**Kick-off: six-rotor crop-spraying drone**

Contract sprayers who work small terraced and wet fields can't get a tractor in, and knapsack work is slow and exposes people to chemicals. They want an electric hexacopter sprayer that two people can run from a pickup. We plan 300 a year.

**The job**
- Carry 10 litres of spray and hover for ten minutes with a full tank.
- Wet a strip 3 m wide in one pass, and empty the tank within 5 minutes of spraying.
- Take standard spray tips to ISO 10625. The spray line is rated at 4 bar.

**What it must fit**
- Our customers' battery pack: 12 cells, 44.4 V, 16 Ah, 224 x 163 x 90 mm, 3.9 kg. It is changed in the field, many times a day, without tools.
- Ready to fly: 2.7 m across at most.
- For the pickup it comes apart without tools, with no piece longer than 1.2 m.

**Limits and loads**
- Take-off mass with a full tank: 28 kg at most.
- Each rotor's mounting passes a proof pull of 170 N along the rotor's axis.
- It survives a 3 g landing with a full tank.
- It lives outdoors in rain, sun, spray drift and crop chemicals. A leak in the spray system must not reach the electronics.
- Nothing that comes off in the field may go back so that a rotor turns or points the wrong way.

**Cost**
Works cost below 3,200 euros without the battery pack, with tooling spread over five years of production. That is 1,500 aircraft, so every mould has to earn its place.

Layout, materials, processes and suppliers are open. Please come back with a design that we can build as a first article, and say plainly which targets still need a test.

**Design reasoning**

**1. Ten minutes on the given pack sets weight and rotors**

- Four fifths of the pack is 0.8 × 44.4 × 16 = 568 Wh, so ten minutes allow 3.4 kW in hover.
- I estimate that power for 25 kg: 15 kg with the pack, plus 10 litres. At the permitted 28 kg it grows by (28/25)^1.5 = 1.19, and the flight lasts 8.4 minutes. So I aim at 25 kg.
- The propellers are 584 mm across. With 508 mm, hover takes about 15 % more power. With 660 mm on the same 1,400 mm motor circle, only 33 mm is left between neighbouring tips; 584 mm leaves 109 mm.
- Hover takes 25 × 9.81 / 6 = 41 N a rotor at about 3,800 rpm. At 5,500 rpm it gives 41 × (5,500/3,800)² = 86 N; I design for 88 N. Six then lift 528 N, 2.15 times the loaded weight.

**2. Liquid below, electronics above**

The pack lies in a closed body under a hinged lid, and the tank hangs beneath. A tank inside the body would put liquid beside the boards, where one leaking joint ends the flight. Here no hose enters the bay; only the leads of pump and sensors come up from the tank, through a gland. The tank is centred, so the balance shifts little as it empties.

The lid opening is 340 mm and the pack's diagonal 277 mm, so it lifts straight out. Corner guides and two straps hold it. A quarter-turn latch shuts the lid, and the pack's anti-spark plug is the main switch.

**3. A 3 m strip needs a boom**

Nozzles under the arms, at 350 and 700 mm from the middle, would cover about 4 × 0.47 = 1.9 m. Two boom halves put four tips at about 375 and 1,176 mm, a mean spacing of 0.78 m, for about 3.1 m. Four size 015 tips pass 4 × 0.59 = 2.4 l/min at 3 bar; the pump gives 3 l/min.

Each half is a 16 × 1 mm 6061 tube. In a 3 g landing its root sees about 3.5 N·m, or 3,500 / 166 mm³ = 21 MPa. The halves droop by 2 degrees, and the outer tips still stand 120 mm off the ground. A detent pin and a push-in hose union release each half.

**4. Arms that plug in**

Folding arms would keep their wires whole. But the joints stand only about 275 mm apart and each pod sits 429 mm beyond its joint, so an arm folded sideways would cross its neighbour's joint, and one folded down would reach the ground. I plug the arms in.

- An aluminium spigot slides 70 mm into a socket bonded into the body. At the joint, the proof load bends its 1 mm wall with 170 × 429 / 1,841 mm³ = 40 MPa.
- A toggle latch draws it home with 2 × 23 × 1.5 = 69 N.
- One pin clocks the arm. A second keeps out an arm of the other hand or one upside down. It stands at 60 or 120 degrees by the rotor's spin on the white arms, and at 80 or 150 on the two red ones. With shared angles a red nose arm would fit a white arm's socket, and the pilot might misread the nose. The nearest two codes lie 8 mm apart at the tube's wall; half a slot's flared mouth and half a pin take 5 + 2 = 7 mm, so a wrong pin meets solid wall.
- A blind-mate connector parts as the arm is drawn out.

**5. Shells that carry the rotors**

Laminated carbon would be lighter, but laying up 1,800 arms a year by hand works against the cost aim. Arms and body are moulded halves in PA6-GF30 with glued laps, and one pair of moulds makes all six arms.

Beyond the spigot the arm is a 58 mm tube with a 2 mm wall: 170 × 376 / 4,760 mm³ = 13 MPa. A drain hole sits there on the tension side and roughly trebles it to 40 MPa. Damp material breaks near 110 MPa.

The motor stands on a 3 mm aluminium seat beneath bosses in the arm's top half. Thrust presses the seat against them, so the plastic's screws don't carry it.

**6. Direct drive**

| Per rotor | Needed (estimate) | Given |
|---|---|---|
| Torque, hover | 1.2 N·m | 1.8 N·m rated |
| Torque, peak | 2.5 N·m | 2.7 N·m |
| Battery current, hover | 77 / 6 = 13 A | 45 A contacts |

There is no reducer. I buy the wound stator and magnet ring, and make base, bell and shaft; a winding line isn't worth setting up for this. Two 6900 bearings stand 22 mm apart. Thrust runs from the shaft's head through a circlip to the lower bearing and its shoulder.

Blades fold on steel bushes. Each pulls 1.7 kN at 5,500 rpm, or 1,700 / 135 mm² = 13 MPa across its eye, and about three times that at the hole's edge.

A blade of the wrong hand thrusts downwards and can flip the aircraft at take-off, and a loose blade would fit any hub. So blades don't come off in the field: the works set their bolts in high-strength thread lock and fill the bolts' sockets with epoxy. A propeller is changed whole, by four screws that are reached through its hub plate and go back with fresh thread lock. They stand on a 23 mm circle for one spin and a 25 mm circle for the other. That puts them 1 mm out on the wrong bell, where the holes give 0.2 mm, so none goes in. The price is that one broken blade costs a whole propeller.

**7. The tank is also the undercarriage**

A separate leg frame would add weight, so the legs screw to the tank. Blow moulding needs a dearer mould than 300 a year can carry, and two moulded halves would have a long wetted seam. I rotomould the tank in HDPE, 3 mm thick.

- A well through its middle passes hose and leads; a sump feeds the outlet.
- If two legs take a 3 g landing, each carries 25 × 9.81 × 3 / 2 = 368 N. At its root that gives 368 × 77 / 2,660 mm³ = 11 MPa.
- The inner screws then pull about 154 N each on inserts in HDPE.

**8. Leads and hoses**

8 AWG leads feed a distribution board under the deck, and a 12 AWG pair runs to each arm's speed controller. The motor rail has no fuse, since a blown one would drop the aircraft. The pump's 44.4 V plug is M12 and the sensors' plugs are M8, so neither sensor can get battery voltage.

Liquid runs from outlet through strainer, pump and flow sensor, up the well to a tee, and out along the booms. Hoses are 10 mm on the suction side and 8 mm after the pump.

**Making**

- Injection moulding: body and arm halves, blades, legs, nozzle bodies, cap and tank fittings. Walls stay thin and drafted. Inner and outer nozzle bodies share a mould with different pins.
- Rotomoulding: tank. The holes in body, arcs and legs that meet it are wide, because its shrinkage scatters.
- Vacuum forming: ASA lid, with its latch recess drafted.
- Turning and milling: sockets, spigots, motor parts, hubs and boom sockets.
- Laser cutting: seats, covers, deck, arcs and guides, all flat or simply bent.
- Bought: motor kits, controllers, bearings, pump, strainer, sensors, valves, tips, latches, connectors and avionics.

**Assembly and service**

1. Pin the arm sockets, bond them into the upper shell, and bond that to the lower shell.
2. Screw on the boom sockets.
3. Fit the tank with inserts, legs, pump and hoses, and bolt it on from inside.
4. Fit the distribution board, deck, avionics, pack and lid.
5. Screw each motor seat into an arm top, lay in the spigot and bond the arm shut.
6. Build the motors, screw them in, plug in the controllers and close the pods.
7. Build the propellers aside and check the hand of their blades. Latch the arms, check that each motor spins the right way for its place and for the propeller that its bell takes, fit the propellers, then the booms.

In service, three screws let a pod's cover down with its controller on it. Motors and controllers are changed only in the workshop, and there each motor's spin is checked against its propeller before that goes back on.

**Check**

The model doesn't yet have the changes that this list calls for before release: its lower shell is still unreinforced at the boom recesses, and the weight for that is not yet saved elsewhere; nor is the floor's vent hole shielded from the tee.

- 10 litres: estimated volume below the neck; to be tested by filling.
- Ten minutes: 568 Wh / 3.4 kW = 10.0 minutes, with no reserve, and each kilogram over 25 costs about 0.6 minutes; to be tested.
- Take-off mass: 25 kg against 28 by estimate, but not shown: the 15 kg is judged from aircraft of this class. Sum the parts before release, since the ten minutes hang on it too, and weigh the first article.
- 3 m strip: to be tested. The outer tips lie about 0.19 m beyond the rotor tips, so drift needs watching.
- Emptying: 10 / 2.36 = 4.2 minutes with 3 bar at the tips, and 2.2 bar would still do; the pressure there is to be tested.
- ISO 10625 tips: met for size and colour, a green 015 with 0.59 l/min at 3 bar. Their fit is open: the valves take them only in M12 x 1.5 caps, so caps that hold standard tips must be found, or the valves changed.
- Pack fit and tool-free change: the change is met, as latch, plug and strap buckles open by hand. The fit is open: the lined guides leave 0.5 mm a side, so customers' packs must be measured, new and swollen, and the guides set to suit.
- Width: met, 2.43 m over the outer valves against 2.7 m.
- Longest piece: met, a boom of 1.05 m against 1.2 m; arms and booms come off without tools.
- 170 N proof pull: not met on the cautious estimate below, and to be tested. The boom recess weakens the lower shell right under arms 1 and 4. I estimate 85 to 107 MPa there, against about 110 at break. A more cautious estimate reaches the 60 MPa that I allow for lasting load at 58 N: above hover, below peak thrust. Scaled up to 170 N, it would pass the breaking stress: 60 × 170 / 58 = 176 MPa. Before release the lower shell must be reinforced at both recesses, so that this estimate stays under 60 MPa at 88 N and clear of 110 at 170 N; the added weight must be saved elsewhere, or the flight falls short of ten minutes. Proof-load these two arms first.
- 3 g landing: the legs' tubes have margin, 11 MPa against about 110 at break. Their 4 mm tongues and the tank's wall at the screws are still to be worked out; insert pull-out is to be tested.
- 4 bar: to be tested.
- Weather, chemicals and leaks: to be tested, with oil-based sprays on the cap's EPDM seal and the polyurethane hoses. One leak path is open: the floor's 3 mm vent hole lies 20 mm to the side of the tee's middle, right under the distribution board. It must be moved or shielded.
- Wrong refitting: met. An arm enters only a socket of its own spin and colour, and only one way up. A motor bell takes only a propeller of its own spin, and the blades stay on their hubs.
- Cost: not costed, so the 3,200 euros aren't shown; parts, labour and tooling over 1,500 aircraft must be added up before moulds are ordered. Shared arm and nozzle moulds, the rotomoulded tank and flat laser-cut parts serve it.

design.py (build123d, millimetres) builds the pieces and their assembly, and ends with product, the parts list, where each made piece names the folder of its shop programs. Its other words: bodies: what moves as one, the first standing still; joins: how the copies of a body hold; joints: a tree, each at 0 in the pose drawn; after: joints that move first; holds_by: the pair that keeps a setting, or hand, or load; stops: copies that meet at the end of a range; cables: drawn only; order: each copy with the way it comes from, and how far; show: about six seconds of the product at work; comes_out: pulls right out; slings: cloth or cord fast to two bodies; carries: the load of its use; yearly: how many are made in a year; spec: the ratings, loads, sizes and flows of such a product; drives: what moves each axis; tools: tool points with their payload; balances: it walks, flies, swims or balances; tolerances: datums, sizes and fits that matter, by piece. Part 1 of 4:

FILE: design.py
"""Agricultural spraying hexacopter, 10 litres. x runs along the boom, the nose (between the red arms) is -y."""
import math
from copy import deepcopy
from functools import cache

from build123d import *


def sin(angle):
    return math.sin(math.radians(angle))


def cos(angle):
    return math.cos(math.radians(angle))


def tan(angle):
    return math.tan(math.radians(angle))


UP = (Align.CENTER, Align.CENTER, Align.MIN)
DOWN = (Align.CENTER, Align.CENTER, Align.MAX)
ALONG_X = Rot(0, 90, 0)  # lays a piece's z along +x
ALONG_Y = Rot(-90, 0, 0)  # lays a piece's z along +y
FLIP = Rot(180, 0, 0)

# ---- Airframe. Heights of the body count from its underside.
ARMS = 6
DIHEDRAL = 6
BELLY_Z = 244  # underside of the body above the soles
ARM_APEX = 43  # where the arms' axes meet
JOINT_X = 275  # stub to arm, along the arm
POD_X = 704  # rotor axis, along the arm

BODY_R, WAIST, SIDE_R, FLOOR_FILLET = 218, 66, 102, 6
STUB_R, STUB_BLEND = 30, 60
BODY_WALL = 2.2
CORNER_R, RIB_ROOT_R = BODY_WALL / 2, 0.6  # inside corners between walls; roots of ribs, bosses and the rain lip
LAP, GLUE_LINE, SEAM_GAP = 2.5, 0.1, 0.15  # half-lap between two half shells
RIM_Z, SEAM_Z, CROWN_Z, DOME_R = 139.5, 142, 216, 263
OPENING_R, LIP_H = 170, 3
ROOT_RIB_R, RIB_T = 208, 1.4
HINGE_TURN, LATCH_TURN, FACET_DEPTH = 210, 30, 2  # the hinge lies on a flat across the lid's seam, to windward and between two arms
LID_WALL, LID_R = 1.75, 181.5
LID_GASKET_T = 3.5  # squeezed to 2.5
BOSS_D, BOSS_H = 8, 7  # for M3 inserts
FLOOR_BOSS_Z = BODY_WALL + BOSS_H
TANK_BOLT_R, ARC_W, ARC_T, ARC_SPAN = 165, 16, 2, 132
TANK_HOLE_D, LEG_HOLE_D, TANK_WASHER_T = 8.5, 6, 2  # wide holes take up the scatter of the tank's shrinkage
GLAND_AT = (0, -19)
WEEP_AT = (0, 20)  # vents the bay for the barometer and drains it, over the tank's well

ARM_ROOT_R, ARM_NECK_R, ARM_BLEND, ARM_GAP = 29, 24, 60, 0.4
POD_R, POD_HALF, POD_FILLET = 57, 30, 8
ARM_WALL = 2
ARM_ROOT_X = JOINT_X - POD_X  # the arm's own origin is the middle of its pod
FRAME_XS, FRAME_H = (-310, -240, -170, -100), 3  # ring frames in the arm
LATCH_PAD_Z, LATCH_PIVOT = 30.5, 4.5  # pad above the arm's axis; lever's pivot behind the joint
MOTOR_HOLE_D, SERVICE_HOLE_D = 79, 62
SEAT_Z, SEAT_T, SEAT_BOLT_R, SEAT_HUB_R, SEAT_EAR_R = 16, 3, 45, 25, 6
COVER_D, COVER_T, COVER_BOLT_R, DRAIN_D, DRAINS = 84, 1.5, 36, 3, [(-20, -20), (-20, 20)]  # drains on the low side
POD_GASKET_T, COVER_LAND_H, COVER_LAND_D = 2, 1.4, 77.6  # the cover is screwed to a land
SUMP_X, SUMP_D = -35, 4.5  # the pod's own drain through that land, drilled where the gate was
POD_BOSS_D, COVER_BOSS_H, PILOT_D, PILOT_DEPTH = 6, 9, 2.3, 11.5  # for 2.9 thread-forming screws

SOCKET_L, SOCKET_D, SOCKET_WAIST_D, SOCKET_BORE, SOCKET_BANDS = 75, 55.3, 52, 50, (23, 22)
PLUG_L, PLUG_D, SPIGOT_BORE = 70, 49.9, 47.9
SHANK_L, SHANK_D, SHANK_BANDS = 48, 53.8, (20, 8)  # the spigot's length in the arm
KEY_PIN_D, KEY_PIN_L, KEY_PIN_X, KEY_PIN_R, PIN_PRESS = 4, 8, 56, 22.5, 0.03
KEY_SLOT_W, CODE_SLOT_W, KEY_SLOT_PLAY, KEY_FLARE, KEY_FLARE_ANGLE = 4.1, 5, 0.5, 2.5, 30
KEY_SLOT_L = PLUG_L - KEY_PIN_X + KEY_PIN_D / 2 + KEY_SLOT_PLAY
CODE_TURNS = {"CCW": 60, "CW": 120, "CCW red": 80, "CW red": 150}  # a second pin stands so far round from the key, so that an arm fits only a socket of its own hand and colour, and one way up
DOWEL_D, DOWEL_L, DOWEL_PLAY, SOCKET_DOWEL, SPIGOT_DOWEL = 3, 5, 0.1, (-16.5, 25.3), (10.5, 24.2)  # locate socket and spigot in their shells: from the joint, from the axis
LAND_BORE, LAND_T, SPIGOT_LAND_Z, CONTACT_PITCH, CONTACT_SIZE, CONTACT_DEPTH = 33, 4, -52, 38, (12, 26, 13), 8  # ring lands for the arm's plug and its socket
SEAL_BORE, SEAL_CORD, SEAL_SEAT_D, SEAL_SEAT_DEPTH = 49.5, 1.5, 52.3, 2  # O-ring in the socket's mouth
BULKHEAD_D, BULKHEAD_T = 49, 4  # grips the leads, and keeps water that runs down the arm out of the joint
ROOT_DRAIN_X = ARM_ROOT_X + SHANK_L + 5  # drains the arm at its lowest point, ahead of the bulkhead
ARM_LEADS = [(3.6, 4), (-3.6, 4), (9.5, 2)]  # place across the arm and diameter of plus, minus and signal

# ---- Motor, from the underside of its base. Only the bell shows.
BELL_D, BELL_TOP, BELL_SHOULDER = 76, 39, 34
BELL_SKIRT_Z, BELL_BORE, BELL_ROOF, BELL_HUB_D = 8, 73, 32, 32
VENTS, VENT_D, VENT_R = 6, 12, 27
BASE_D, BASE_T, BASE_PILOT_D, BASE_PILOT_H, BASE_BOLT_R = 46, 6, 25, 2, 17.5
TUBE_D, TUBE_SHOULDER_D, TUBE_BORE = 26.95, 30, 19
STATOR_D, STATOR_BORE, STATOR_Z, STATOR_H, TEETH, COIL_RISE = 62, 27, 12, 15, 24, 3
AIR_GAP, MAGNETS, MAGNET_T, MAGNET_W, MAGNET_Z, MAGNET_H = 0.4, 28, 3, 6, 11, 17
BEARING_BORE, BEARING_D, BEARING_W, BEARING_ZS = 10, 22, 6, (3, 25)  # 6900
LOWER_SEAT_D = BEARING_D - 0.01  # a light press; retaining compound holds it when the motor is hot
UPPER_SEAT_D = BEARING_D + 0.02  # a slip fit: this bearing comes in on the shaft, and is bonded with medium-strength retaining compound
SHAFT_END, SHAFT_PRESS_D, SHAFT_HEAD_D, SHAFT_HEAD_H = 0.4, 10.03, 13.95, 3
CLIP_GROOVE_D, CLIP_GROOVE_W, CLIP_T, END_PLAY = 9.6, 1.1, 1, 0.2  # DIN 471
CLIP_Z = BEARING_ZS[0] - END_PLAY - CLIP_T
TUBE_TOP = BEARING_ZS[1] + BEARING_W
LEAD_IN = 0.4
ESC_SIZE, ESC_PITCH = (50, 30, 15), 40
PHASE_Z, PHASE_PLUG = 8, (6, 21, 8)  # the motor's plug on the speed controller's side

# ---- Propeller, 23 x 8.8 inch, two folding blades
HUB_T, HUB_R, HUB_EAR_R, HUB_BORE, PIVOT_X = 7, 17, 10, 14, 32
HUB_BOLT_RS = {"CCW": 11.5, "CW": 12.5}  # so that a bell takes only a propeller of its own spin
HUB_WAY_R, HUB_WAY_D = 12, 7  # holes in the hub plate that pass the hub's screws, of either hand
HUB_SINK_D, HUB_SINK = 6, 3
HUB_PLATE_T, BLADE_ROOT_T, BLADE_ROOT_R, BLADE_BORE = 2.5, 4.4, 15, 10.2
BLADE_BOSS_D, BLADE_BOSS_H = 19, 10  # the eye carries 1.7 kN at 5500 rpm
BUSH_D, BUSH_BORE, SPRING_H, WASHER_T = 10, 5.1, 1, 2  # each blade turns on a bush, between a wave spring and a nylon washer
BUSH_L = SPRING_H + BLADE_BOSS_H + WASHER_T
BLADE_Z = BELL_TOP + HUB_T + SPRING_H + BLADE_BOSS_H / 2
HUB_PLATE_Z = BLADE_Z + BLADE_BOSS_H / 2 + WASHER_T
# radius, leading edge, trailing edge, pitch angle, thickness, thickness at the edges, camber
BLADE_ROWS = [(48, 15, -15, 0, 4.4, 4.4, 0), (60, 15, -17, 6, 4.4, 3.4, 0.2), (76, 16, -24, 16, 4.4, 1.6, 0.9), (100, 19, -32, 19, 4.4, 1, 1.7),
              (135, 19, -32, 15, 4, 0.9, 1.9), (175, 17, -28, 11.5, 3.4, 0.9, 1.7), (215, 14, -23, 9.5, 2.8, 0.9, 1.4), (250, 11, -19, 8, 2.2, 0.9, 1.1),
              (275, 7, -16, 7.5, 1.7, 0.9, 0.8), (292, -1, -13, 7, 1.2, 0.9, 0.3)]
AIRFOIL = [(0, 0, 0), (0.1, 0.72, 0.42), (0.3, 1, 0.95), (0.6, 0.74, 0.88), (1, 0, 0)]  # place on the chord, share of thickness, share of camber
BLADE_FOLD = (-129, 154)  # until it meets the hub or the other blade's washer

# ---- Tank and legs. Heights of the tank count from the bottom of its sump.
TANK_Z, TANK_R, TANK_BILGE, TANK_SHOULDER = 92, 198, 62, 10
INSERT_FLANGE_D, INSERT_FLANGE_T = 13, 1  # the body is screwed down on these
TANK_H = BELLY_Z - TANK_Z - INSERT_FLANGE_T
TANK_WALL, TANK_EDGE_R, TANK_DRAFT, TANK_FLOOR = 3, 6, 3, 12
TANK_TURN = -9  # legs and sight groove stand this far round from the nose
SIGHT_W, SIGHT_DEPTH, SIGHT_TOP = 28, 5, 134
CHANNEL_W, CHANNEL_DEPTH = 26, 29  # for the booms and their hoses
WELL = [(28, TANK_FLOOR), (32, 45), (105, 70), (125, TANK_H)]  # radius and height of the way for hose and leads; it opens out to leave 10 litres under the filler neck
SUMP_W, SUMP_SPAN, SUMP_DRAFT = 55, 45, 10  # a curved trough that ends at the outlet
FILLER_Y, FILLER_W, FILLER_H, FILLER_TOP, NECK_D, NECK_H, NECK_PITCH = 262, 100, 60, 134, 68, 26, 3
OUTLET_AT, OUTLET_D, OUTLET_H, OUTLET_PITCH = (-66, -33), 30, 15, 2
FITTING_WALL, FLANGE_W, FLANGE_T, FITTING_DRAFT, THREAD_LEAD = 3.8, 4.5, 3, 0.55, 1  # of neck and outlet
RUN_OUT = 1.75  # pitches from the end of their threads to the flange
CAP_WALL, CAP_H, CAP_RECESS, CAP_RIBS, CAP_RIB_R, CAP_VENT_D, CAP_SEAL_T, CAP_SEAL_GAP = 2.8, 18, 0.8, 16, 1.4, 5, 2, 1.6
FOOT_R, LEG_SPLAY, LEG_FOOT_R, LEG_TAPER, SOLE_T = 232, 34, 17, 1.2, 2
LEG_TURNS = [45 + TANK_TURN + 90 * k for k in range(4)]
LEG_WALL, LEG_SEAT_Z, LEG_TONGUE_T, LEG_TONGUE_W, LEG_TONGUE = 2.5, 118, 4, 70, (114, 180)
LEG_CORNER_R = LEG_WALL / 2  # inside corners: under the tongue, and in the hollow foot
LEG_BOLT_RS, LEG_BOLT_Y = (123, 163), 27  # four screws round the leg's root
PUMP_AT, PUMP_AXIS_Z, PUMP_PORT_X, PUMP_FEET = (19, 74), -22, 45, [(x, y) for x in (-44, 0) for y in (-26, 26)]
FLOW_AT, FLOW_AXIS_Z, FLOW_FEET = (-84, 55), -16, [(-23, 0), (23, 0)]
LEVEL_AT, LEVEL_FEET = (98, -8), [(0, -20), (0, 20)]
FOOT_T, FOOT_HOLE_D, LEAD_SOCKET_D, LEAD_SOCKET_L = 3, 5.5, 8, 8  # feet of pump and sensors; the sensors' M8 sockets
PUMP_SOCKET_D, PUMP_SOCKET_L = 12, 10  # M12 to IEC 61076-2-101, so that the pump's 44.4 V lead fits neither 5 V sensor
STRAINER_TURN, STRAINER_Z, STRAINER_R, STRAINER_L, STRAINER_PORT_X, STRAINER_PORT_DIP = 247, -24, 18, 83, 63, 14
STRAINER_TOP = -STRAINER_Z - FLANGE_T - 2 * OUTLET_PITCH  # its nut stays clear of the thread's run-out

# ---- Boom, along its own axis from the middle of the aircraft
BOOM_Z, BOOM_DROOP, BOOM_D, BOOM_WALL, BOOM_ROOT, BOOM_TIP = 247, 2, 16, 1, 168, 1198
NOZZLE_XS, TIE_X, HOSE_DROP, HOSE_D, HOSE_BORE = (378, 1180), 766, 18, 8, 6
SUCTION_D, SUCTION_BORE = 10, 7
BLOCK_X, BLOCK_L, BLOCK_W, BLOCK_BORE, BLOCK_WAY, BOOM_BOLT_XS, BOOM_WASHER_T = 122, 96, 20, 16.1, 10, (132, 160), 1
BLOCK_TOP = BLOCK_W / 2
BOOM_PIN_X, BOOM_PIN_HOLE, UNION_X = 209, 5.2, 245  # each boom comes off by its pin and a push-in union
COLLAR_D, COLLAR_W, COLLAR_SLIT, COLLAR_EAR_T, COLLAR_BOLT_Z = 22, 14, 2.4, 2.8, 14.5
TEE_D, TEE_HALF, BARB_D, BARB_L, WAY_D = 11, 11, 6.4, 12, 4
END_WALL = (2.8, 5.4)  # the outer nozzles' bodies are closed on their far side
STEM_D, STEM_PITCH, STEM_BORE, STEM_END, STEM_THREAD = 12, 1.5, 6, -38, 8
END_PLUG_HEAD, END_PLUG_DEPTH = 3, 11
VALVE_DROP, VALVE_DIP, VALVE_L = 7, 30, 32  # from the stem's end

# ---- Under the lid, heights from the body's underside
PDB_FLATS, PDB_T, PDB_CORNER, PDB_BOLT_R, PDB_HOLE_D = 124, 2, 8, 62, 14
XT60_R, XT60_PITCH, XT60_HOLE_D, POST_PITCH, POST_HOLE_D = 48, 7.2, 2.7, 2.54, 1.5  # to the makers' footprints
SIGNAL_Y, AUX_SIDE, PUMP_SIDE, CONTROL_SIDE = 18, 2, 4, 5  # small plugs stand so far beside an arm's socket; the sides with the regulator's, the pump's and the flight controller's
FEED_TURN, FEED_POSTS, POST_SIZE = 30, [(17, -14), (17, 14)], (16, 16, 10)  # battery terminals, plus and minus, turned towards a corner
HEXAGON_STANDOFF_MALE_M = 3  # both threads, major diameter
HEXAGON_STANDOFF_MALE_PITCH = 0.5  # thread pitch
HEXAGON_STANDOFF_MALE_L = 15  # length of the hexagon, the height that it gives
HEXAGON_STANDOFF_MALE_STUD = 6  # stud length
HEXAGON_STANDOFF_MALE_AF = 5.5  # width across flats
HEXAGON_STANDOFF_MALE_DEPTH = 6  # female thread depth
STANDOFF_R = 92
DECK_Z, DECK_T, DECK_R, DECK_WINDOW_R = FLOOR_BOSS_Z + HEXAGON_STANDOFF_MALE_L, 1.5, 165, 78
DECK_TOP = DECK_Z + DECK_T
DECK_CUTS, DECK_WAYS, DECK_WAY_D, DECK_NOTCH_R = [(-134, 50), (-134, -50), (134, -50), (-134, 0), (60, 124), (96, 108)], [(-84, 110), (133, 47)], 28, 8
RIM_EDGING_SPAN = 48
BATTERY_SIZE = (224, 163, 90)
BATTERY_PAD, BATTERY_PAD_PITCH = (32, 24, 10), (136, 136)  # firm closed-cell foam under the straps; squeezed, it still holds the pack off the screw heads and power posts
STRAP_X, STRAP_W, STRAP_T = 58, 25, 1.2
GUIDE_T, GUIDE_BEND_R, GUIDE_FOOT, GUIDE_W, GUIDE_H, GUIDE_LIP, GUIDE_FLARE, GUIDE_PLAY = 1.5, 1.5, 28, 22, 28, 10, 25, 1  # a guide at each corner of the battery
GUIDE_BOLTS, GUIDE_LINER_T = [(-11, -21), (-21, -11)], 0.5
PAD_SIZE = (30, 26, 2)
CONTROLLER_AT, CONTROLLER_SIZE, CONTROLLER_PORTS = (0, -124), (73, 47, 17), {"hub": -27, "outputs": 0, "receiver": 27}
RECEIVER_AT, RECEIVER_SIZE = (76, -110), (46, 31, 13)
BUS_HUB_AT, BUS_HUB_SIZE, BUS_HUB_PORTS = (-76, -110), (46, 32, 14), {"level": -14, "flow": 0, "controller": 14}
REGULATOR_AT, REGULATOR_SIZE, REGULATOR_PITCH, REGULATOR_RISE = (0, 124), (64, 54, 1.6), (56, 46), 8
REGULATOR_PLUGS = {"battery": 9, "avionics": -9}  # y of each, on the board's end
MAIN_SOCKET_AT, MAIN_SOCKET_SIZE, MAIN_SOCKET_PITCH, MAIN_EAR_T = (138, -10), (28, 30, 14), 37, 2
ANTENNA_D, ANTENNA_H, ANTENNA_GAP, CLIP_TILTS, CLIP_SIZE = 44, 14, 2.3, (20, 32), (12, 12, 6)  # under the lid's crown; two clips lead its cable to the hinge

# ---- The lid's butt hinge, stay and quarter-turn latch; toggle latches 40 x 19 on the arms
NOOK_X, NOOK_Z, NOOK_R, NOOK_DRAFT, NOOK_FILLET = 152, 147, 21, 12, 5  # the latch stands in a recess that drains outward
LOCK_D, LOCK_FLATS, LOCK_PLAY, LOCK_FLANGE_D, LOCK_FLANGE_T, LOCK_SHAFT_D, LOCK_WING = 16, 14, 0.2, 22, 3, 10, (32, 4, 12)
CAM_L, CAM_T, CAM_FLAT, CAM_RAMP, CAM_RAMP_ANGLE, CAM_BEVEL = 24, 2.5, (-6, 2), 12, 20, 1.5  # the ramp catches the lid 4 ajar, and draws it down
CAM_Z = RIM_Z - BODY_WALL - NOOK_Z
STAY_TURN, STAY_TILT, STAY_W, STAY_T, STAY_DROP, STAY_EYE_D, STAY_NUT_L = 150, 35, 15, 1, 60, 6, 5
HINGE_L, HINGE_W, HINGE_T, HINGE_KNUCKLE, HINGE_PIN_D, HINGE_BOLT, HINGE_SINK_D = 40, 40, 1.1, 4.6, 2.4, (11.3, 12), 5.5  # butt hinge 40 x 40
HINGE_X, LID_SWING = 2, 105
NUT_PLATE_W, NUT_PLATE_T = 7, 3
LATCH_T, LATCH_W, LATCH_TAIL, LATCH_PIVOT_Z, LATCH_BOLT_XS = 0.8, 9.4, -25, 5, (-6.5, -17)
LATCH_END, LEVER_TOP = -21, 8.8
BAIL_D, BAIL_W, BAIL_PIVOT, HOOK_X, CATCH_W, CATCH_BOLT = 1.8, 16, (-4, 3.6), 13.2, 15, (6, 4.25)
TRUNNION_D, LATCH_SPRING_D, LATCH_SPRING_WIRE, LATCH_SPRING_FREE, LATCH_SPRING_FITTED = 3.6, 4.1, 0.9, 12.5, 11  # shut, its two springs draw the arm home with 69 N

CLEARANCE = {2.5: 2.9, 3: 3.4, 4: 4.5, 5: 5.5}
INSERT_D, INSERT_L, POCKET_L = {3: 4, 4: 7, 5: 8}, {3: 4, 4: 6.4, 5: 9.5}, {4: 8, 5: 11}  # hole and length of heat-set inserts; depth of the tank's pockets
INSERT_BITE = 0.6  # the knurls of the tank's inserts are so much larger than their pockets


# ---- Frames
def ring(count, radius, start=0):
    return [(radius * cos(start + 360 * k / count), radius * sin(start + 360 * k / count)) for k in range(count)]


def around(centre, points):
    return [(centre[0] + x, centre[1] + y) for x, y in points]


def corners(length, width):
    return [(x * length / 2, y * width / 2) for x, y in ((1, 1), (-1, 1), (-1, -1), (1, -1))]


def facet(turn):
    """On the flat across the lid's seam: z points out of it, x up the dome."""
    rise = math.degrees(math.asin((SEAM_Z - 1 - CROWN_Z + DOME_R) / DOME_R))
    return Rot(0, 0, turn) * Pos(0, 0, CROWN_Z - DOME_R) * Rot(0, 90 - rise, 0) * Pos(0, 0, DOME_R - FACET_DEPTH) * Rot(0, 0, 180)


def on_dome(turn, tilt):
    """On the lid's outer face, so far from its crown; z points out of it."""
    return Rot(0, 0, turn) * Pos(0, 0, CROWN_Z - DOME_R) * Rot(0, tilt, 0) * Pos(0, 0, DOME_R)


BODY, TANK = Pos(0, 0, BELLY_Z), Pos(0, 0, TANK_Z)
STUBS = [Rot(0, 0, 360 / ARMS * k) * Pos(0, 0, ARM_APEX) * Rot(0, -DIHEDRAL, 0) for k in range(ARMS)]  # in the body
TUNNELS = [Rot(0, 0, turn) * Pos(0, 0, BOOM_Z - BELLY_Z) * Rot(0, BOOM_DROOP, 0) for turn in (0, 180)]  # in the body
HINGE, LID_LATCH = facet(HINGE_TURN) * Pos(HINGE_X, 0, 0), Rot(0, 0, LATCH_TURN) * Pos(NOOK_X, 0, NOOK_Z)  # in the body
STAY_ENDS = [Pos(BODY_R - SIDE_R, 0, WAIST) * Rot(0, 90 - STAY_TILT, 0) * Pos(0, 0, SIDE_R), on_dome(0, STAY_TILT)]  # on shell and lid, in the stay's plane
STAY_BOLTS = [Rot(0, 0, STAY_TURN) * end for end in STAY_ENDS]  # in the body
ARM_LATCH = Pos(JOINT_X - LATCH_PIVOT, 0, LATCH_PAD_Z)  # in a stub
CATCH_BOLTS = [(HOOK_X + CATCH_BOLT[0], side * CATCH_BOLT[1]) for side in (-1, 1)]  # in a latch
ARM_CATCH_BOLTS = [(x - LATCH_PIVOT, y) for x, y in CATCH_BOLTS]  # from the joint
HINGE_BOLTS = {leaf: [(leaf * HINGE_BOLT[0], side * HINGE_BOLT[1]) for side in (-1, 1)] for leaf in (-1, 1)}
TANK_BOLTS, PDB_BOLTS, DECK_BOLTS = ring(6, TANK_BOLT_R, 30), ring(6, PDB_BOLT_R, 30), ring(6, STANDOFF_R, 30)
SEAT_BOLTS, COVER_BOLTS, BASE_BOLTS, HUB_BOLTS = ring(4, SEAT_BOLT_R, 45), ring(3, COVER_BOLT_R), ring(4, BASE_BOLT_R, 45), {hand: ring(4, r, 45) for hand, r in HUB_BOLT_RS.items()}
NUT_PLATE_HOLES = ring(2, HINGE_BOLT[1], 90)
CONTACT_BOLTS = ring(2, CONTACT_PITCH / 2, 90)
POST_PINS = [((i - 2.5) * POST_PITCH, (j - 2.5) * POST_PITCH) for i in range(6) for j in range(6)]
PIVOTS, ESC_BOLTS = ring(2, PIVOT_X), ring(2, ESC_PITCH / 2)
LEG_HOLES = [(r, side * LEG_BOLT_Y) for r in LEG_BOLT_RS for side in (-1, 1)]
LEG_BOLTS = [Rot(0, 0, turn) * Pos(r, y, LEG_SEAT_Z - TANK_Z) * FLIP for turn in LEG_TURNS for r, y in LEG_HOLES]  # in the tank
UNDER_BOLTS = around(PUMP_AT, PUMP_FEET) + around(FLOW_AT, FLOW_FEET) + around(LEVEL_AT, LEVEL_FEET)
REGULATOR_BOLTS = around(REGULATOR_AT, corners(*REGULATOR_PITCH))
GUIDES = [Pos(x, y) * Rot(0, 0, 90 * k) for k, (x, y) in enumerate(corners(BATTERY_SIZE[0] + 2 * GUIDE_PLAY, BATTERY_SIZE[1] + 2 * GUIDE_PLAY))]  # on the deck
GUIDE_WALLS = [Pos(0, GUIDE_W / 2 - GUIDE_FOOT), Pos(GUIDE_W / 2 - GUIDE_FOOT, 0) * Rot(0, 0, 90)]  # the middle of each wall of a guide
MAIN_BOLTS = around(MAIN_SOCKET_AT, ring(2, MAIN_SOCKET_PITCH / 2))
CLINCH_NUTS = [tuple((guide * Pos(x, y)).position)[:2] for guide in GUIDES for x, y in GUIDE_BOLTS] + MAIN_BOLTS
LEG_AXIS = Pos(FOOT_R, 0, 0) * Rot(0, -LEG_SPLAY, 0)  # z runs up the leg from the ground
NECK, OUTLET = Pos(0, FILLER_Y, FILLER_TOP), Pos(*OUTLET_AT) * FLIP  # in the tank
STRAINER = Pos(*OUTLET_AT, STRAINER_Z) * Rot(0, 0, STRAINER_TURN)  # in the tank
STRAINER_PORT = Pos(STRAINER_PORT_X, 0, 0) * Rot(-90 - STRAINER_PORT_DIP, 0, 0)  # in the strainer


def turned(profile, plane=Plane.XZ):
    """A solid of revolution about z from (radius, height) points."""
    with BuildPart() as solid:
        with BuildSketch(plane):
            Polygon(*profile, align=None)
        revolve(axis=Axis.Z)
    return solid.part


@cache
def bowl(wall, stub=False):
    """The body's round form, so far inside the outer face; an inner stub runs past the outer one's end."""
    with BuildPart() as form:
        with BuildSketch(Plane.XZ.rotated((0, 0, 90))):
            with BuildLine():
                side = CenterArc((BODY_R - SIDE_R, WAIST), SIDE_R - wall, -70, 140)
                Polyline(side @ 1, (0, (side @ 1).Y), (0, (side @ 0).Y), side @ 0)
            make_face()
        revolve(axis=Axis.Z)
        if stub:
            with Locations(STUBS[0] * Pos(JOINT_X + wall, 0, 0) * ALONG_X):
                Cylinder(STUB_R - wall, 110, align=DOWN)
            fillet(form.edges().filter_by(GeomType.BSPLINE), STUB_BLEND + wall)
        split(bisect_by=Plane.XY.offset(wall))
        fillet(form.faces().sort_by(Axis.Z)[0].edges(), FLOOR_FILLET - wall)
        split(bisect_by=Plane.XY.offset(RIM_Z - wall), keep=Keep.BOTTOM)
        if wall:
            fillet(form.faces().sort_by(Axis.Z)[-1].edges(), CORNER_R + BODY_WALL - wall)
    return form.part


@cache
def body_sector(wall):
    """A sixth of the body with its stub."""
    with BuildPart() as sector:
        add(bowl(wall, stub=True))
        with BuildSketch():
            Polygon((0, 0), *[(2 * BODY_R, side * 2 * BODY_R * tan(180 / ARMS)) for side in (-1, 1)], align=None)
        extrude(amount=2 * RIM_Z, both=True, mode=Mode.INTERSECT)
    return sector.part


def all_round(sector):
    return [Rot(0, 0, 360 / ARMS * k) * deepcopy(sector) for k in range(ARMS)]


def parted(solid, rise, keep, frame=Location()):
    """What lies over (Keep.TOP) or under the plane through an arm's axis, raised by rise."""
    return split(solid, Plane(frame).offset(rise), keep, mode=Mode.PRIVATE)


def lower_half(outside, tongue, room, frame=Location()):
    """A half shell with a tongue on its rim."""
    rim = parted(parted(outside, -SEAM_GAP, Keep.TOP, frame), LAP, Keep.BOTTOM, frame)
    return parted(outside, -SEAM_GAP, Keep.BOTTOM, frame) + (rim & tongue) - room


def upper_half(outside, rebate, room, frame=Location()):
    """A half shell with a rebate for that tongue."""
    return parted(outside, 0, Keep.TOP, frame) - parted(rebate, LAP, Keep.BOTTOM, frame) - room


def sector_room(way):
    """A rib across the stub's mouth has a saddle for the arm socket; way is -1 in the lower shell, 1 in the upper."""
    with BuildPart() as rib:
        with BuildSketch(Plane.XY.offset(WAIST - 4 * way)):
            with Locations((ROOT_RIB_R, 0)):
                Rectangle(RIB_T, 150)
        extrude(amount=60 * way, taper=-0.6)
        with Locations(STUBS[0] * Pos(ROOT_RIB_R, 0, 0) * ALONG_X):
            Cylinder(STUB_R - BODY_WALL, 30, mode=Mode.SUBTRACT)
    with BuildPart() as room:
        add(body_sector(BODY_WALL))
        add(rib.part, mode=Mode.SUBTRACT)
        fillet(room.edges(Select.NEW), RIB_ROOT_R)
    return room.part


def tunnel(wall):
    """The recess in the floor by which a boom leaves, or the same so much larger."""
    with BuildPart() as recess:
        with BuildSketch(Plane.XY.offset(BLOCK_TOP + wall)):
            with Locations((BLOCK_X + 56, 0)):
                RectangleRounded(120 + 2 * wall, BLOCK_W + 3 + 2 * wall, 2 + wall)
        extrude(amount=-16 - wall, taper=-4)
        fillet(recess.edges().group_by(Axis.Z)[-1], CORNER_R + wall)
    return recess.part


@cache
def make_lower_shell():
    sector = lower_half(body_sector(0), body_sector(BODY_WALL / 2 + GLUE_LINE), sector_room(-1), STUBS[0])
    with BuildPart() as shell:
        add(all_round(sector))
        for place in TUNNELS:
            add(tunnel(BODY_WALL).moved(place) & bowl(BODY_WALL / 2))
            fillet(shell.edges(Select.NEW), CORNER_R)
            add(tunnel(0).moved(place), mode=Mode.SUBTRACT)
        with BuildSketch(Plane.XY.offset(BODY_WALL + 3)):  # floor ribs
            with PolarLocations(124, ARMS, 30):
                Rectangle(60, RIB_T)
        extrude(amount=-4, taper=-2)
        with Locations(*[(x, y, BODY_WALL) for x, y in PDB_BOLTS + DECK_BOLTS]):
            Cone(BOSS_D / 2 + 0.2, BOSS_D / 2, BOSS_H, align=UP)
            floor = shell.faces().filter_by(Plane.XY).sort_by_distance((0, 0, BODY_WALL))[0]
            fillet([edge for root in floor.inner_wires() for edge in root.edges()], RIB_ROOT_R)
            Cylinder(2, BOSS_H, align=UP, mode=Mode.SUBTRACT)
        with Locations(*TANK_BOLTS):
            Cylinder(TANK_HOLE_D / 2, 3 * BODY_WALL, mode=Mode.SUBTRACT)
        with Locations(GLAND_AT):
            Cylinder(8.2, 3 * BODY_WALL, mode=Mode.SUBTRACT)
        with Locations(WEEP_AT):
            Cylinder(DRAIN_D / 2, 3 * BODY_WALL, mode=Mode.SUBTRACT)
        with Locations(*[(place * Pos(x, 0, BLOCK_TOP)).position for place in TUNNELS for x in BOOM_BOLT_XS]):
            Cylinder(CLEARANCE[4] / 2 + 0.2, 3 * BODY_WALL, mode=Mode.SUBTRACT)
    return shell.part


def upper_shell_holes():
    """Drilled after moulding: (place with z out of the face, diameter)."""
    latches = [(stub * ARM_LATCH * Pos(x, 0, 0), CLEARANCE[2.5]) for stub in STUBS for x in LATCH_BOLT_XS]
    dowels = [(stub * Pos(JOINT_X + SOCKET_DOWEL[0], 0, LATCH_PAD_Z), DOWEL_D + DOWEL_PLAY) for stub in STUBS]
    return latches + dowels + [(HINGE * Pos(*at), CLEARANCE[3]) for at in HINGE_BOLTS[-1]] + [(STAY_BOLTS[0], CLEARANCE[3])]


def over_facet(turn, wall):
    return Box(76, 130, 20, align=UP, mode=Mode.PRIVATE).moved(facet(turn) * Pos(0, 0, -wall))


@cache
def upper_shell_blank():
    with BuildPart() as sector:
        add(upper_half(body_sector(0), body_sector(BODY_WALL / 2), sector_room(1), STUBS[0]))
        with BuildSketch(Plane(STUBS[0] * ARM_LATCH)):  # pad for the arm latch
            with Locations((-10, 0)):
                RectangleRounded(27, LATCH_W, 2)
        extrude(amount=-1.8, taper=-15)
    with BuildPart() as shell:
        add(all_round(sector.part))
        add(over_facet(HINGE_TURN, BODY_WALL) & bowl(BODY_WALL / 2))
        fillet(shell.edges(Select.NEW), CORNER_R)
        add(over_facet(HINGE_TURN, 0), mode=Mode.SUBTRACT)
        with Locations((0, 0, RIM_Z)):  # rain lip round the opening
            Cone(OPENING_R + BODY_WALL + 0.2, OPENING_R + BODY_WALL, LIP_H, align=UP)
        fillet(shell.edges(Select.LAST).filter_by(GeomType.CIRCLE).sort_by(Axis.Z)[0], RIB_ROOT_R)
        with Locations((0, 0, RIM_Z + LIP_H)):
            Cone(OPENING_R + 0.3, OPENING_R, LIP_H + 2 * BODY_WALL, align=DOWN, mode=Mode.SUBTRACT)
    return shell.part


def make_upper_shell():
    with BuildPart() as shell:
        add(upper_shell_blank())
        for place, d in upper_shell_holes():
            with Locations(place):
                Cylinder(d / 2, 10, mode=Mode.SUBTRACT)
    return shell.part


def creases(solid):
    """The edges at which two faces meet at an angle."""
    normals = {}
    for face in solid.faces():
        for edge in face.edges():
            normals.setdefault(edge, []).append(face.normal_at(edge @ 0.5))
    return [edge for edge, pair in normals.items() if pair[0].get_angle(pair[-1]) > 5]


def nook(wall):
    """The latch's recess, or the same so much larger."""
    with BuildPart() as recess:
        with BuildSketch(Plane.XY.offset(-wall)):
            with Locations((NOOK_R, 0)):
                SlotCenterToCenter(2 * NOOK_R, 2 * (NOOK_R + wall * tan(45 - NOOK_DRAFT / 2)))
        extrude(amount=60, taper=-NOOK_DRAFT)
        fillet(recess.edges().group_by(Axis.Z)[0], NOOK_FILLET + wall)
    return recess.part.moved(LID_LATCH)


def dome(wall, base=SEAM_Z):
    with BuildPart() as cap:
        with Locations((0, 0, CROWN_Z - DOME_R)):
            Sphere(DOME_R - wall)
        add(nook(wall), mode=Mode.SUBTRACT)
        fillet(creases(cap.part), NOOK_FILLET - wall)
        split(bisect_by=Plane.XY.offset(base))
        split(bisect_by=Plane(facet(HINGE_TURN)).offset(-wall), keep=Keep.BOTTOM)
    return cap.part


def lock_outline(play=0):
    """The latch's threaded body, with its two flats."""
    with BuildSketch() as outline:
        Circle((LOCK_D + play) / 2)
        Rectangle(2 * LOCK_D, LOCK_FLATS + play, mode=Mode.INTERSECT)
    return outline.sketch


def lid_holes():
    return [(HINGE * Pos(*at), CLEARANCE[3]) for at in HINGE_BOLTS[1]] + [(STAY_BOLTS[1], CLEARANCE[3])]


def make_lid():
    with BuildPart() as lid:
        add(dome(0))
        add(dome(LID_WALL, SEAM_Z - 1), mode=Mode.SUBTRACT)
        Cylinder(LID_R, 2 * CROWN_Z, align=UP, mode=Mode.INTERSECT)  # the trimmed rim
        extrude(lock_outline(LOCK_PLAY).moved(LID_LATCH), amount=2 * LID_WALL, both=True, mode=Mode.SUBTRACT)
        for place, d in lid_holes():
            with Locations(place):
                Cylinder(d / 2, 10, mode=Mode.SUBTRACT)
    return lid.part


def make_lid_gasket():
    with BuildPart() as gasket:
        with BuildSketch():
            Circle(OPENING_R + 13)
            with PolarLocations(OPENING_R + 18.5, 1, HINGE_TURN):  # clear of the hinge
                Rectangle(20, OPENING_R, mode=Mode.SUBTRACT)
            Circle(OPENING_R + 3, mode=Mode.SUBTRACT)
        extrude(amount=LID_GASKET_T)
    return gasket.part


def make_nut_plate():  # bonded behind the hinge's leaves
    with BuildPart() as plate:
        with BuildSketch():
            SlotCenterToCenter(2 * HINGE_BOLT[1], NUT_PLATE_W, rotation=90)
            with Locations(*NUT_PLATE_HOLES):  # M3
                Circle(1.5, mode=Mode.SUBTRACT)
        extrude(amount=NUT_PLATE_T)
    return plate.part


def make_mounting_arc():  # spreads the tank screws' pull over the floor
    with BuildPart() as arc:
        with BuildSketch():
            SlotArc(CenterArc((0, 0), TANK_BOLT_R, 90 - ARC_SPAN / 2, ARC_SPAN, mode=Mode.PRIVATE), ARC_W)
            with Locations(*TANK_BOLTS[:3]):
                Circle(TANK_HOLE_D / 2, mode=Mode.SUBTRACT)
        extrude(amount=ARC_T)
    return arc.part


# ---- Arms
def arm_radius(x):
    """Outside radius of the arm's taper, x from the pod's middle."""
    start, end = ARM_ROOT_X + SHANK_L + 2, -30
    return ARM_ROOT_R + (ARM_NECK_R - ARM_ROOT_R) * max(x - start, 0) / (end - start)


@cache
def arm_skin(wall):
    """An arm with its pod, or the same shape so far inside it; inner ones run past the root."""
    root, kink = ARM_ROOT_X + ARM_GAP, ARM_ROOT_X + SHANK_L + 2
    end = [(root - wall, 0), (root - wall, ARM_ROOT_R - wall)] if wall else [(root, 0), (root, ARM_ROOT_R - ARM_WALL), (root + 0.4, ARM_ROOT_R)]
    with BuildPart() as skin:
        with BuildSketch(Plane.XZ):
            Polygon(*end, (kink, ARM_ROOT_R - wall), (-30, ARM_NECK_R - wall), (-30, 0), align=None)
        revolve(axis=Axis.X)
        Sphere(POD_R - wall)
        neck = [e for e in skin.edges() if -POD_R < e.center(CenterOf.MASS).X < -POD_R / 2 and e.bounding_box().size.X < 0.1]
        fillet(neck, ARM_BLEND + wall)
        Box(2 * POD_X, 4 * POD_R, 2 * (POD_HALF - wall), mode=Mode.INTERSECT)
        fillet([e for flat in skin.faces().filter_by(Plane.XY) for e in flat.edges()], POD_FILLET - wall)
    return skin.part


def arm_room(bosses):
    with BuildPart() as frames:
        with BuildSketch(Plane.XZ):
            for x in FRAME_XS:
                r = arm_radius(x) - ARM_WALL
                Polygon((x - 1, r + 1), (x - 0.5, r - FRAME_H), (x + 0.5, r - FRAME_H), (x + 1, r + 1), align=None)
        revolve(axis=Axis.X)
    with BuildPart() as room:
        add(arm_skin(ARM_WALL))
        add(frames.part, mode=Mode.SUBTRACT)
        with Locations(*bosses):
            Cone(POD_BOSS_D / 2, POD_BOSS_D / 2 + 0.3, 16, align=UP, mode=Mode.SUBTRACT)
    return room.part


def make_arm_top():
    bosses = [Pos(x, y, SEAT_Z) for x, y in SEAT_BOLTS]
    with BuildPart() as shell:
        add(upper_half(arm_skin(0), arm_skin(ARM_WALL / 2), arm_room(bosses)))
        with BuildSketch(Plane.XY.offset(LATCH_PAD_Z)):  # pad for the catch plate
            with Locations((ARM_ROOT_X - LATCH_PIVOT + HOOK_X + 4.5, 0)):
                RectangleRounded(12, CATCH_W, 2)
        extrude(amount=-3.2, taper=-15)
        with Locations(*bosses):
            Cone(PILOT_D / 2 + 0.04, PILOT_D / 2 - 0.07, PILOT_DEPTH, align=UP, mode=Mode.SUBTRACT)
        with Locations((0, 0, POD_HALF)):
            Cylinder(MOTOR_HOLE_D / 2, 3 * ARM_WALL, mode=Mode.SUBTRACT)
        with Locations(*[(ARM_ROOT_X + x, y, LATCH_PAD_Z) for x, y in ARM_CATCH_BOLTS]):
            Cylinder(CLEARANCE[2.5] / 2, 12, mode=Mode.SUBTRACT)
        with Locations((ARM_ROOT_X + SPIGOT_DOWEL[0], 0, LATCH_PAD_Z)):
            Cylinder((DOWEL_D + DOWEL_PLAY) / 2, 12, mode=Mode.SUBTRACT)
    return shell.part


def make_arm_bottom(drilled=True):
    bosses = [Pos(x, y, COVER_BOSS_H - POD_HALF) * FLIP for x, y in COVER_BOLTS]
    with BuildPart() as shell:
        add(lower_half(arm_skin(0), arm_skin(ARM_WALL / 2 + GLUE_LINE), arm_room(bosses)))
        with Locations((0, 0, -POD_HALF)):
            Cylinder(COVER_LAND_D / 2, COVER_LAND_H, align=DOWN)
        with Locations(*bosses):
            Cylinder(PILOT_D / 2, PILOT_DEPTH, align=UP, mode=Mode.SUBTRACT)
        with Locations((0, 0, -POD_HALF)):
            Cylinder(SERVICE_HOLE_D / 2, 3 * ARM_WALL, mode=Mode.SUBTRACT)
        if drilled:
            with Locations((SUMP_X, 0, -POD_HALF), (ROOT_DRAIN_X, 0, -arm_radius(ROOT_DRAIN_X))):
                Cylinder(SUMP_D / 2, 3 * ARM_WALL, mode=Mode.SUBTRACT)
    return shell.part


# Socket and spigot lie along z with the joint at z = 0; their -x is the top of the arm.
SOCKET_OUTSIDE = [(SOCKET_D / 2 - LEAD_IN, 0), (SOCKET_D / 2, -LEAD_IN), (SOCKET_D / 2, -SOCKET_BANDS[1]), (SOCKET_WAIST_D / 2, -SOCKET_BANDS[1] - 4),
                  (SOCKET_WAIST_D / 2, SOCKET_BANDS[0] + 4 - SOCKET_L), (SOCKET_D / 2, SOCKET_BANDS[0] - SOCKET_L), (SOCKET_D / 2, -SOCKET_L)]
SOCKET_INSIDE = [(SEAL_SEAT_D / 2 + 0.3, 0), (SEAL_SEAT_D / 2, -0.4), (SEAL_SEAT_D / 2, -SEAL_SEAT_DEPTH), (SOCKET_BORE / 2 + LEAD_IN, -SEAL_SEAT_DEPTH), (SOCKET_BORE / 2, -SEAL_SEAT_DEPTH - LEAD_IN),
                 (SOCKET_BORE / 2, LAND_T - SOCKET_L), (LAND_BORE / 2, LAND_T - SOCKET_L), (LAND_BORE / 2, -SOCKET_L)]
PLUG_INSIDE = [(SPIGOT_BORE / 2, -PLUG_L), (SPIGOT_BORE / 2, SPIGOT_LAND_Z), (LAND_BORE / 2, SPIGOT_LAND_Z), (LAND_BORE / 2, SPIGOT_LAND_Z + LAND_T)]
SHANK_INSIDE = [(SPIGOT_BORE / 2, SHANK_L), (SPIGOT_BORE / 2, SPIGOT_LAND_Z + LAND_T)]
PLUG_OUTSIDE = [(PLUG_D / 2 - LEAD_IN, -PLUG_L), (PLUG_D / 2, LEAD_IN - PLUG_L), (PLUG_D / 2, 0), (SHANK_D / 2, 0)]
SHANK_OUTSIDE = [(SHANK_D / 2 - LEAD_IN, SHANK_L), (SHANK_D / 2, SHANK_L - LEAD_IN), (SHANK_D / 2, SHANK_L - SHANK_BANDS[1]), (PLUG_D / 2, SHANK_L - SHANK_BANDS[1] - 5),
                 (PLUG_D / 2, SHANK_BANDS[0] + 5), (SHANK_D / 2, SHANK_BANDS[0])]


def key_places(hand):
    """Of the key pin and the code pin, with z pointing out from the axis."""
    return [Rot(0, 0, turn) * Pos(0, 0, -KEY_PIN_X) * ALONG_X for turn in (0, CODE_TURNS[hand])]


def on_top(z, y=0):
    """On the axis, with z pointing to the top of the arm."""
    return Pos(0, y, z) * Rot(0, -90, 0)


def arm_socket(hand):
    with BuildPart() as socket:
        add(turned(SOCKET_OUTSIDE + SOCKET_INSIDE[::-1]))
        with Locations(*key_places(hand)):
            Cylinder((KEY_PIN_D - PIN_PRESS) / 2, SOCKET_D, align=UP, mode=Mode.SUBTRACT)
        with Locations(on_top(SOCKET_DOWEL[0])):
            Cylinder((DOWEL_D - PIN_PRESS) / 2, SOCKET_D, align=UP, mode=Mode.SUBTRACT)
        with Locations(*[on_top(x - LATCH_PIVOT) for x in LATCH_BOLT_XS]):  # M2.5
            Cylinder(1.25, SOCKET_D, align=UP, mode=Mode.SUBTRACT)
        with Locations(*[(x, y, -SOCKET_L) for x, y in CONTACT_BOLTS]):  # M3
            Cylinder(1.5, LAND_T, align=UP, mode=Mode.SUBTRACT)
    return socket.part


def make_arm_socket_ccw():
    return arm_socket("CCW")


def make_arm_socket_cw():
    return arm_socket("CW")


def make_arm_socket_ccw_red():
    return arm_socket("CCW red")


def make_arm_socket_cw_red():
    return arm_socket("CW red")


def key_slots(hand):
    """Turn and width of the slots for the key pin and the code pin."""
    return [(0, KEY_SLOT_W), (CODE_TURNS[hand], CODE_SLOT_W)]


def arm_spigot(hand):
    with BuildPart() as spigot:
        add(turned(PLUG_OUTSIDE + SHANK_OUTSIDE[::-1] + SHANK_INSIDE + PLUG_INSIDE[::-1]))
        for turn, width in key_slots(hand):  # their mouths are flared, to find the pins
            side = [(width / 2 + KEY_FLARE, -PLUG_L), (width / 2, KEY_FLARE / tan(KEY_FLARE_ANGLE) - PLUG_L), (width / 2, KEY_SLOT_L - PLUG_L)]
            with BuildSketch(Plane.YZ.rotated((0, 0, turn))):
                Polygon(*side, *[(-y, z) for y, z in side[::-1]], align=None)
            extrude(amount=PLUG_D, mode=Mode.SUBTRACT)
        with Locations(on_top(SPIGOT_DOWEL[0])):
            Cylinder((DOWEL_D - PIN_PRESS) / 2, SHANK_D, align=UP, mode=Mode.SUBTRACT)
        with Locations(*[on_top(x, y) for x, y in ARM_CATCH_BOLTS]):  # M2.5
            Cylinder(1.25, SHANK_D, align=UP, mode=Mode.SUBTRACT)
        with Locations(*[(x, y, SPIGOT_LAND_Z) for x, y in CONTACT_BOLTS]):  # M3
            Cylinder(1.5, LAND_T, align=UP, mode=Mode.SUBTRACT)
    return spigot.part


def make_arm_spigot_ccw():
    return arm_spigot("CCW")


def make_arm_spigot_cw():
    return arm_spigot("CW")


def make_arm_spigot_ccw_red():
    return arm_spigot("CCW red")


def make_arm_spigot_cw_red():
    return arm_spigot("CW red")


def make_arm_bulkhead():
    with BuildPart() as bulkhead:
        with BuildSketch():
            Circle(BULKHEAD_D / 2)
            for y, d in ARM_LEADS:
                with Locations((0, y)):
                    Circle(d / 2, mode=Mode.SUBTRACT)
        extrude(amount=BULKHEAD_T)
    return bulkhead.part


def make_motor_seat():
    with BuildPart() as seat:
        with BuildSketch() as plan:
            Circle(SEAT_HUB_R)
            for turn in (45, -45):
                SlotCenterToCenter(2 * SEAT_BOLT_R, 2 * SEAT_EAR_R, rotation=turn)
            fillet([v for v in plan.vertices() if abs(Vector(v).length - SEAT_HUB_R) < 0.01 and min(abs(v.X), abs(v.Y)) > 1], 8)
            Circle(BASE_PILOT_D / 2 + 0.15, mode=Mode.SUBTRACT)
            with Locations(*BASE_BOLTS):
                Circle(CLEARANCE[4] / 2, mode=Mode.SUBTRACT)
            with Locations(*SEAT_BOLTS):
                Circle(CLEARANCE[3] / 2, mode=Mode.SUBTRACT)
        extrude(amount=SEAT_T)
    return seat.part


def make_pod_cover():  # also the speed controller's heat sink
    with BuildPart() as cover:
        with BuildSketch():
            Circle(COVER_D / 2)
            with Locations(*COVER_BOLTS, *ESC_BOLTS):
                Circle(CLEARANCE[3] / 2, mode=Mode.SUBTRACT)
            with Locations(*DRAINS, (SUMP_X, 0)):
                Circle(DRAIN_D / 2, mode=Mode.SUBTRACT)
        extrude(amount=COVER_T)
    return cover.part


def make_pod_gasket():
    with BuildPart() as gasket:
        with BuildSketch():
            Circle(COVER_D / 2)
            Circle(COVER_LAND_D / 2, mode=Mode.SUBTRACT)
        extrude(amount=POD_GASKET_T)
    return gasket.part


# ---- Motor: a 6215 outrunner built round a bought stator and magnet ring
BASE_TOP_OUTSIDE = [(TUBE_D / 2 - LEAD_IN, TUBE_TOP), (TUBE_D / 2, TUBE_TOP - LEAD_IN), (TUBE_D / 2, STATOR_Z), (TUBE_SHOULDER_D / 2, STATOR_Z),
                    (TUBE_SHOULDER_D / 2, BASE_T), (BASE_D / 2, BASE_T), (BASE_D / 2, 0)]
BASE_TOP_INSIDE = [(UPPER_SEAT_D / 2 + LEAD_IN, TUBE_TOP), (UPPER_SEAT_D / 2, TUBE_TOP - LEAD_IN), (UPPER_SEAT_D / 2, BEARING_ZS[1]), (TUBE_BORE / 2, BEARING_ZS[1])]
BASE_FOOT_OUTSIDE = [(BASE_PILOT_D / 2 - LEAD_IN, -BASE_PILOT_H), (BASE_PILOT_D / 2, LEAD_IN - BASE_PILOT_H), (BASE_PILOT_D / 2, 0)]
BASE_FOOT_INSIDE = [(LOWER_SEAT_D / 2 + LEAD_IN, -BASE_PILOT_H), (LOWER_SEAT_D / 2, LEAD_IN - BASE_PILOT_H), (LOWER_SEAT_D / 2, BEARING_ZS[0] + BEARING_W), (TUBE_BORE / 2, BEARING_ZS[0] + BEARING_W)]
BELL_TOP_OUTSIDE = [(BELL_HUB_D / 2, BELL_TOP), (BELL_HUB_D / 2 + 4, BELL_SHOULDER), (BELL_D / 2 - 1, BELL_SHOULDER), (BELL_D / 2, BELL_SHOULDER - 1)]
BELL_INSIDE = [(BELL_BORE / 2 + LEAD_IN, BELL_SKIRT_Z), (BELL_BORE / 2, BELL_SKIRT_Z + LEAD_IN), (BELL_BORE / 2, MAGNET_Z + MAGNET_H), (BELL_BORE / 2 - 1, MAGNET_Z + MAGNET_H), (BELL_BORE / 2 - 1, BELL_ROOF)]
BELL_BORE_LINE = [(BEARING_BORE / 2, BELL_ROOF), (BEARING_BORE / 2, BELL_TOP - LEAD_IN), (BEARING_BORE / 2 + LEAD_IN, BELL_TOP)]

SHAFT_OUTSIDE = [(BEARING_BORE / 2 - LEAD_IN, SHAFT_END), (BEARING_BORE / 2, SHAFT_END + LEAD_IN), (BEARING_BORE / 2, BELL_ROOF), (SHAFT_PRESS_D / 2, BELL_ROOF + 0.5), (SHAFT_PRESS_D / 2, BELL_TOP),
                 (SHAFT_HEAD_D / 2, BELL_TOP), (SHAFT_HEAD_D / 2, BELL_TOP + SHAFT_HEAD_H - LEAD_IN), (SHAFT_HEAD_D / 2 - LEAD_IN, BELL_TOP + SHAFT_HEAD_H)]


def make_motor_base():
    with BuildPart() as base:
        add(turned(BASE_TOP_OUTSIDE + BASE_FOOT_OUTSIDE[::-1] + BASE_FOOT_INSIDE + BASE_TOP_INSIDE[::-1]))
        with Locations(*BASE_BOLTS):  # M4 on a 35 circle
            Cylinder(2, BASE_T, align=UP, mode=Mode.SUBTRACT)
    return base.part


def motor_bell(hand):
    with BuildPart() as bell:
        add(turned(BELL_TOP_OUTSIDE + [(BELL_D / 2, BELL_SKIRT_Z)] + BELL_INSIDE + BELL_BORE_LINE))
        with Locations((0, 0, BELL_ROOF)):
            with Locations(*HUB_BOLTS[hand]):  # M3 on a 23 or 25 circle
                Cylinder(1.5, BELL_TOP - BELL_ROOF, align=UP, mode=Mode.SUBTRACT)
            with PolarLocations(VENT_R, VENTS):
                Cylinder(VENT_D / 2, BELL_TOP - BELL_ROOF, align=UP, mode=Mode.SUBTRACT)
    return bell.part


def make_motor_bell_ccw():
    return motor_bell("CCW")


def make_motor_bell_cw():
    return motor_bell("CW")


def make_motor_shaft():  # its head is the propeller hub's pilot
    with BuildPart() as shaft:
        add(turned([(0, SHAFT_END)] + SHAFT_OUTSIDE + [(0, BELL_TOP + SHAFT_HEAD_H)]))
        with BuildSketch(Plane.XY.offset(CLIP_Z)):
            Circle(BEARING_BORE)
            Circle(CLIP_GROOVE_D / 2, mode=Mode.SUBTRACT)
        extrude(amount=CLIP_GROOVE_W, mode=Mode.SUBTRACT)
    return shaft.part


@cache
def make_stator_core():
    with BuildPart() as core:
        with BuildSketch(Plane.XY.offset(STATOR_Z)):
            Circle(STATOR_D / 2)
            Circle(STATOR_D / 2 - 1.4, mode=Mode.SUBTRACT)
            with PolarLocations(STATOR_D / 2, TEETH, 180 / TEETH):  # slot mouths
                Rectangle(5, 1.6, mode=Mode.SUBTRACT)
            with PolarLocations(STATOR_D / 2 - 7, TEETH):
                Rectangle(12, 2.2)
            Circle(STATOR_D / 2 - 12)
            Circle(STATOR_BORE / 2, mode=Mode.SUBTRACT)
        extrude(amount=STATOR_H)
    return core.part


def make_stator_winding():
    inner, outer = STATOR_D / 2 - 11.6, STATOR_D / 2 - 1.8
    with BuildPart() as winding:
        with BuildSketch(Plane.XY.offset(STATOR_Z - COIL_RISE)):
            with PolarLocations(0, TEETH):
                Polygon((inner, -2.2), (outer, -3.3), (outer, 3.3), (inner, 2.2), align=None)
        extrude(amount=STATOR_H + 2 * COIL_RISE)
        with BuildSketch(Plane.XY.offset(STATOR_Z - COIL_RISE)):  # the links between the coils
            Circle(inner + 2)
            Circle(inner - 1, mode=Mode.SUBTRACT)
        extrude(amount=COIL_RISE - 1)
        add(make_stator_core(), mode=Mode.SUBTRACT)
    return winding.part


def make_magnet_ring():
    inner = STATOR_D / 2 + AIR_GAP
    with BuildPart() as rotor:
        with BuildSketch(Plane.XY.offset(MAGNET_Z)):
            Circle(BELL_BORE / 2 - 0.05)
            Circle(inner + MAGNET_T, mode=Mode.SUBTRACT)
            with PolarLocations(inner + MAGNET_T / 2 + 0.1, MAGNETS):
                Rectangle(MAGNET_T + 0.2, MAGNET_W)
        extrude(amount=MAGNET_H)
    return rotor.part


# ---- Propeller
def hub_outline(middle):
    """Two ears on the blade pivots, joined by tangents to a circle of that radius."""
    lean = (middle - HUB_EAR_R) / PIVOT_X
    rise = math.sqrt(1 - lean * lean)
    side = [(PIVOT_X + HUB_EAR_R * lean, HUB_EAR_R * rise), (middle * lean, middle * rise)]
    top = side + [(-x, y) for x, y in side[::-1]]
    with BuildSketch() as plan:
        with BuildLine():
            for way in (1, -1):
                a, b, c, d = [(way * x, way * y) for x, y in top]
                Line(a, b)
                ThreePointArc(b, (0, way * middle), c)
                Line(c, d)
                ThreePointArc(d, (-way * (PIVOT_X + HUB_EAR_R), 0), (d[0], -d[1]))
        make_face()
    return plan.sketch


def propeller_hub(hand):
    with BuildPart() as hub:
        extrude(hub_outline(HUB_R), amount=HUB_T)
        with Locations((0, 0, HUB_T)):
            Hole(HUB_BORE / 2)
            with Locations(*HUB_BOLTS[hand]):
                CounterBoreHole(CLEARANCE[3] / 2, HUB_SINK_D / 2, HUB_SINK)
            with Locations(*PIVOTS):  # M5
                Hole(2.5)
    return hub.part


def make_propeller_hub_ccw():
    return propeller_hub("CCW")


def make_propeller_hub_cw():
    return propeller_hub("CW")


def make_hub_plate():
    with BuildPart() as plate:
        extrude(hub_outline(HUB_R - 1), amount=HUB_PLATE_T)
        with Locations(*PIVOTS):
            Hole(CLEARANCE[5] / 2)
        with Locations(*ring(4, HUB_WAY_R, 45)):
            Hole(HUB_WAY_D / 2)
    return plate.part


BUSH_OUTSIDE = [(BUSH_D / 2 - 0.2, 0), (BUSH_D / 2, -0.2), (BUSH_D / 2, -BUSH_L)]


def make_blade_bush():  # the bolt clamps it between hub and plate
    return turned(BUSH_OUTSIDE + [(BUSH_BORE / 2, -BUSH_L), (BUSH_BORE / 2, 0)])


def blade_lines(row, hand):
    """Points of a section's back, middle line and face, from the leading edge; x counts from the pivot."""
    radius, lead, trail, pitch, thick, edge, camber = row
    ys = [lead + (trail - lead) * place for place, _, _ in AIRFOIL]
    return [[Vector(radius - PIVOT_X, hand * y, y * tan(pitch) + camber * bow + side * (edge + (thick - edge) * share) / 2)
             for y, (_, share, bow) in zip(ys, AIRFOIL)] for side in (1, 0, -1)]


def chord_spline(points):
    return Edge.make_spline(points, parameters=[place for place, _, _ in AIRFOIL])


def blade(hand):
    """hand 1 turns counter-clockwise seen from above."""
    # blades are paired by their moment; propellers and bells are each balanced to G6.3, so that a propeller can be changed alone
    sections = []
    for row in BLADE_ROWS:
        back, _, face = blade_lines(row, hand)
        sections.append(Face(Wire([chord_spline(back), Edge.make_line(back[-1], face[-1]), chord_spline(face), Edge.make_line(face[0], back[0])])))
    with BuildPart() as wing:
        loft(sections)
        with BuildSketch():
            Circle(BLADE_ROOT_R)
            Rectangle(BLADE_ROWS[0][0] - PIVOT_X, 2 * BLADE_ROOT_R, align=(Align.MIN, Align.CENTER))
        extrude(amount=BLADE_ROOT_T / 2, both=True)
        with BuildSketch():
            Circle(BLADE_BOSS_D / 2)
        extrude(amount=BLADE_BOSS_H / 2, both=True, taper=2)
        fillet([e for e in wing.edges().filter_by(GeomType.CIRCLE) if e.radius < BLADE_ROOT_R - 1 and abs(e.arc_center.Z) < BLADE_ROOT_T], 1)
        Hole(BLADE_BORE / 2)
    return wing.part


def make_blade_ccw():
    return blade(1)


def make_blade_cw():
    return blade(-1)
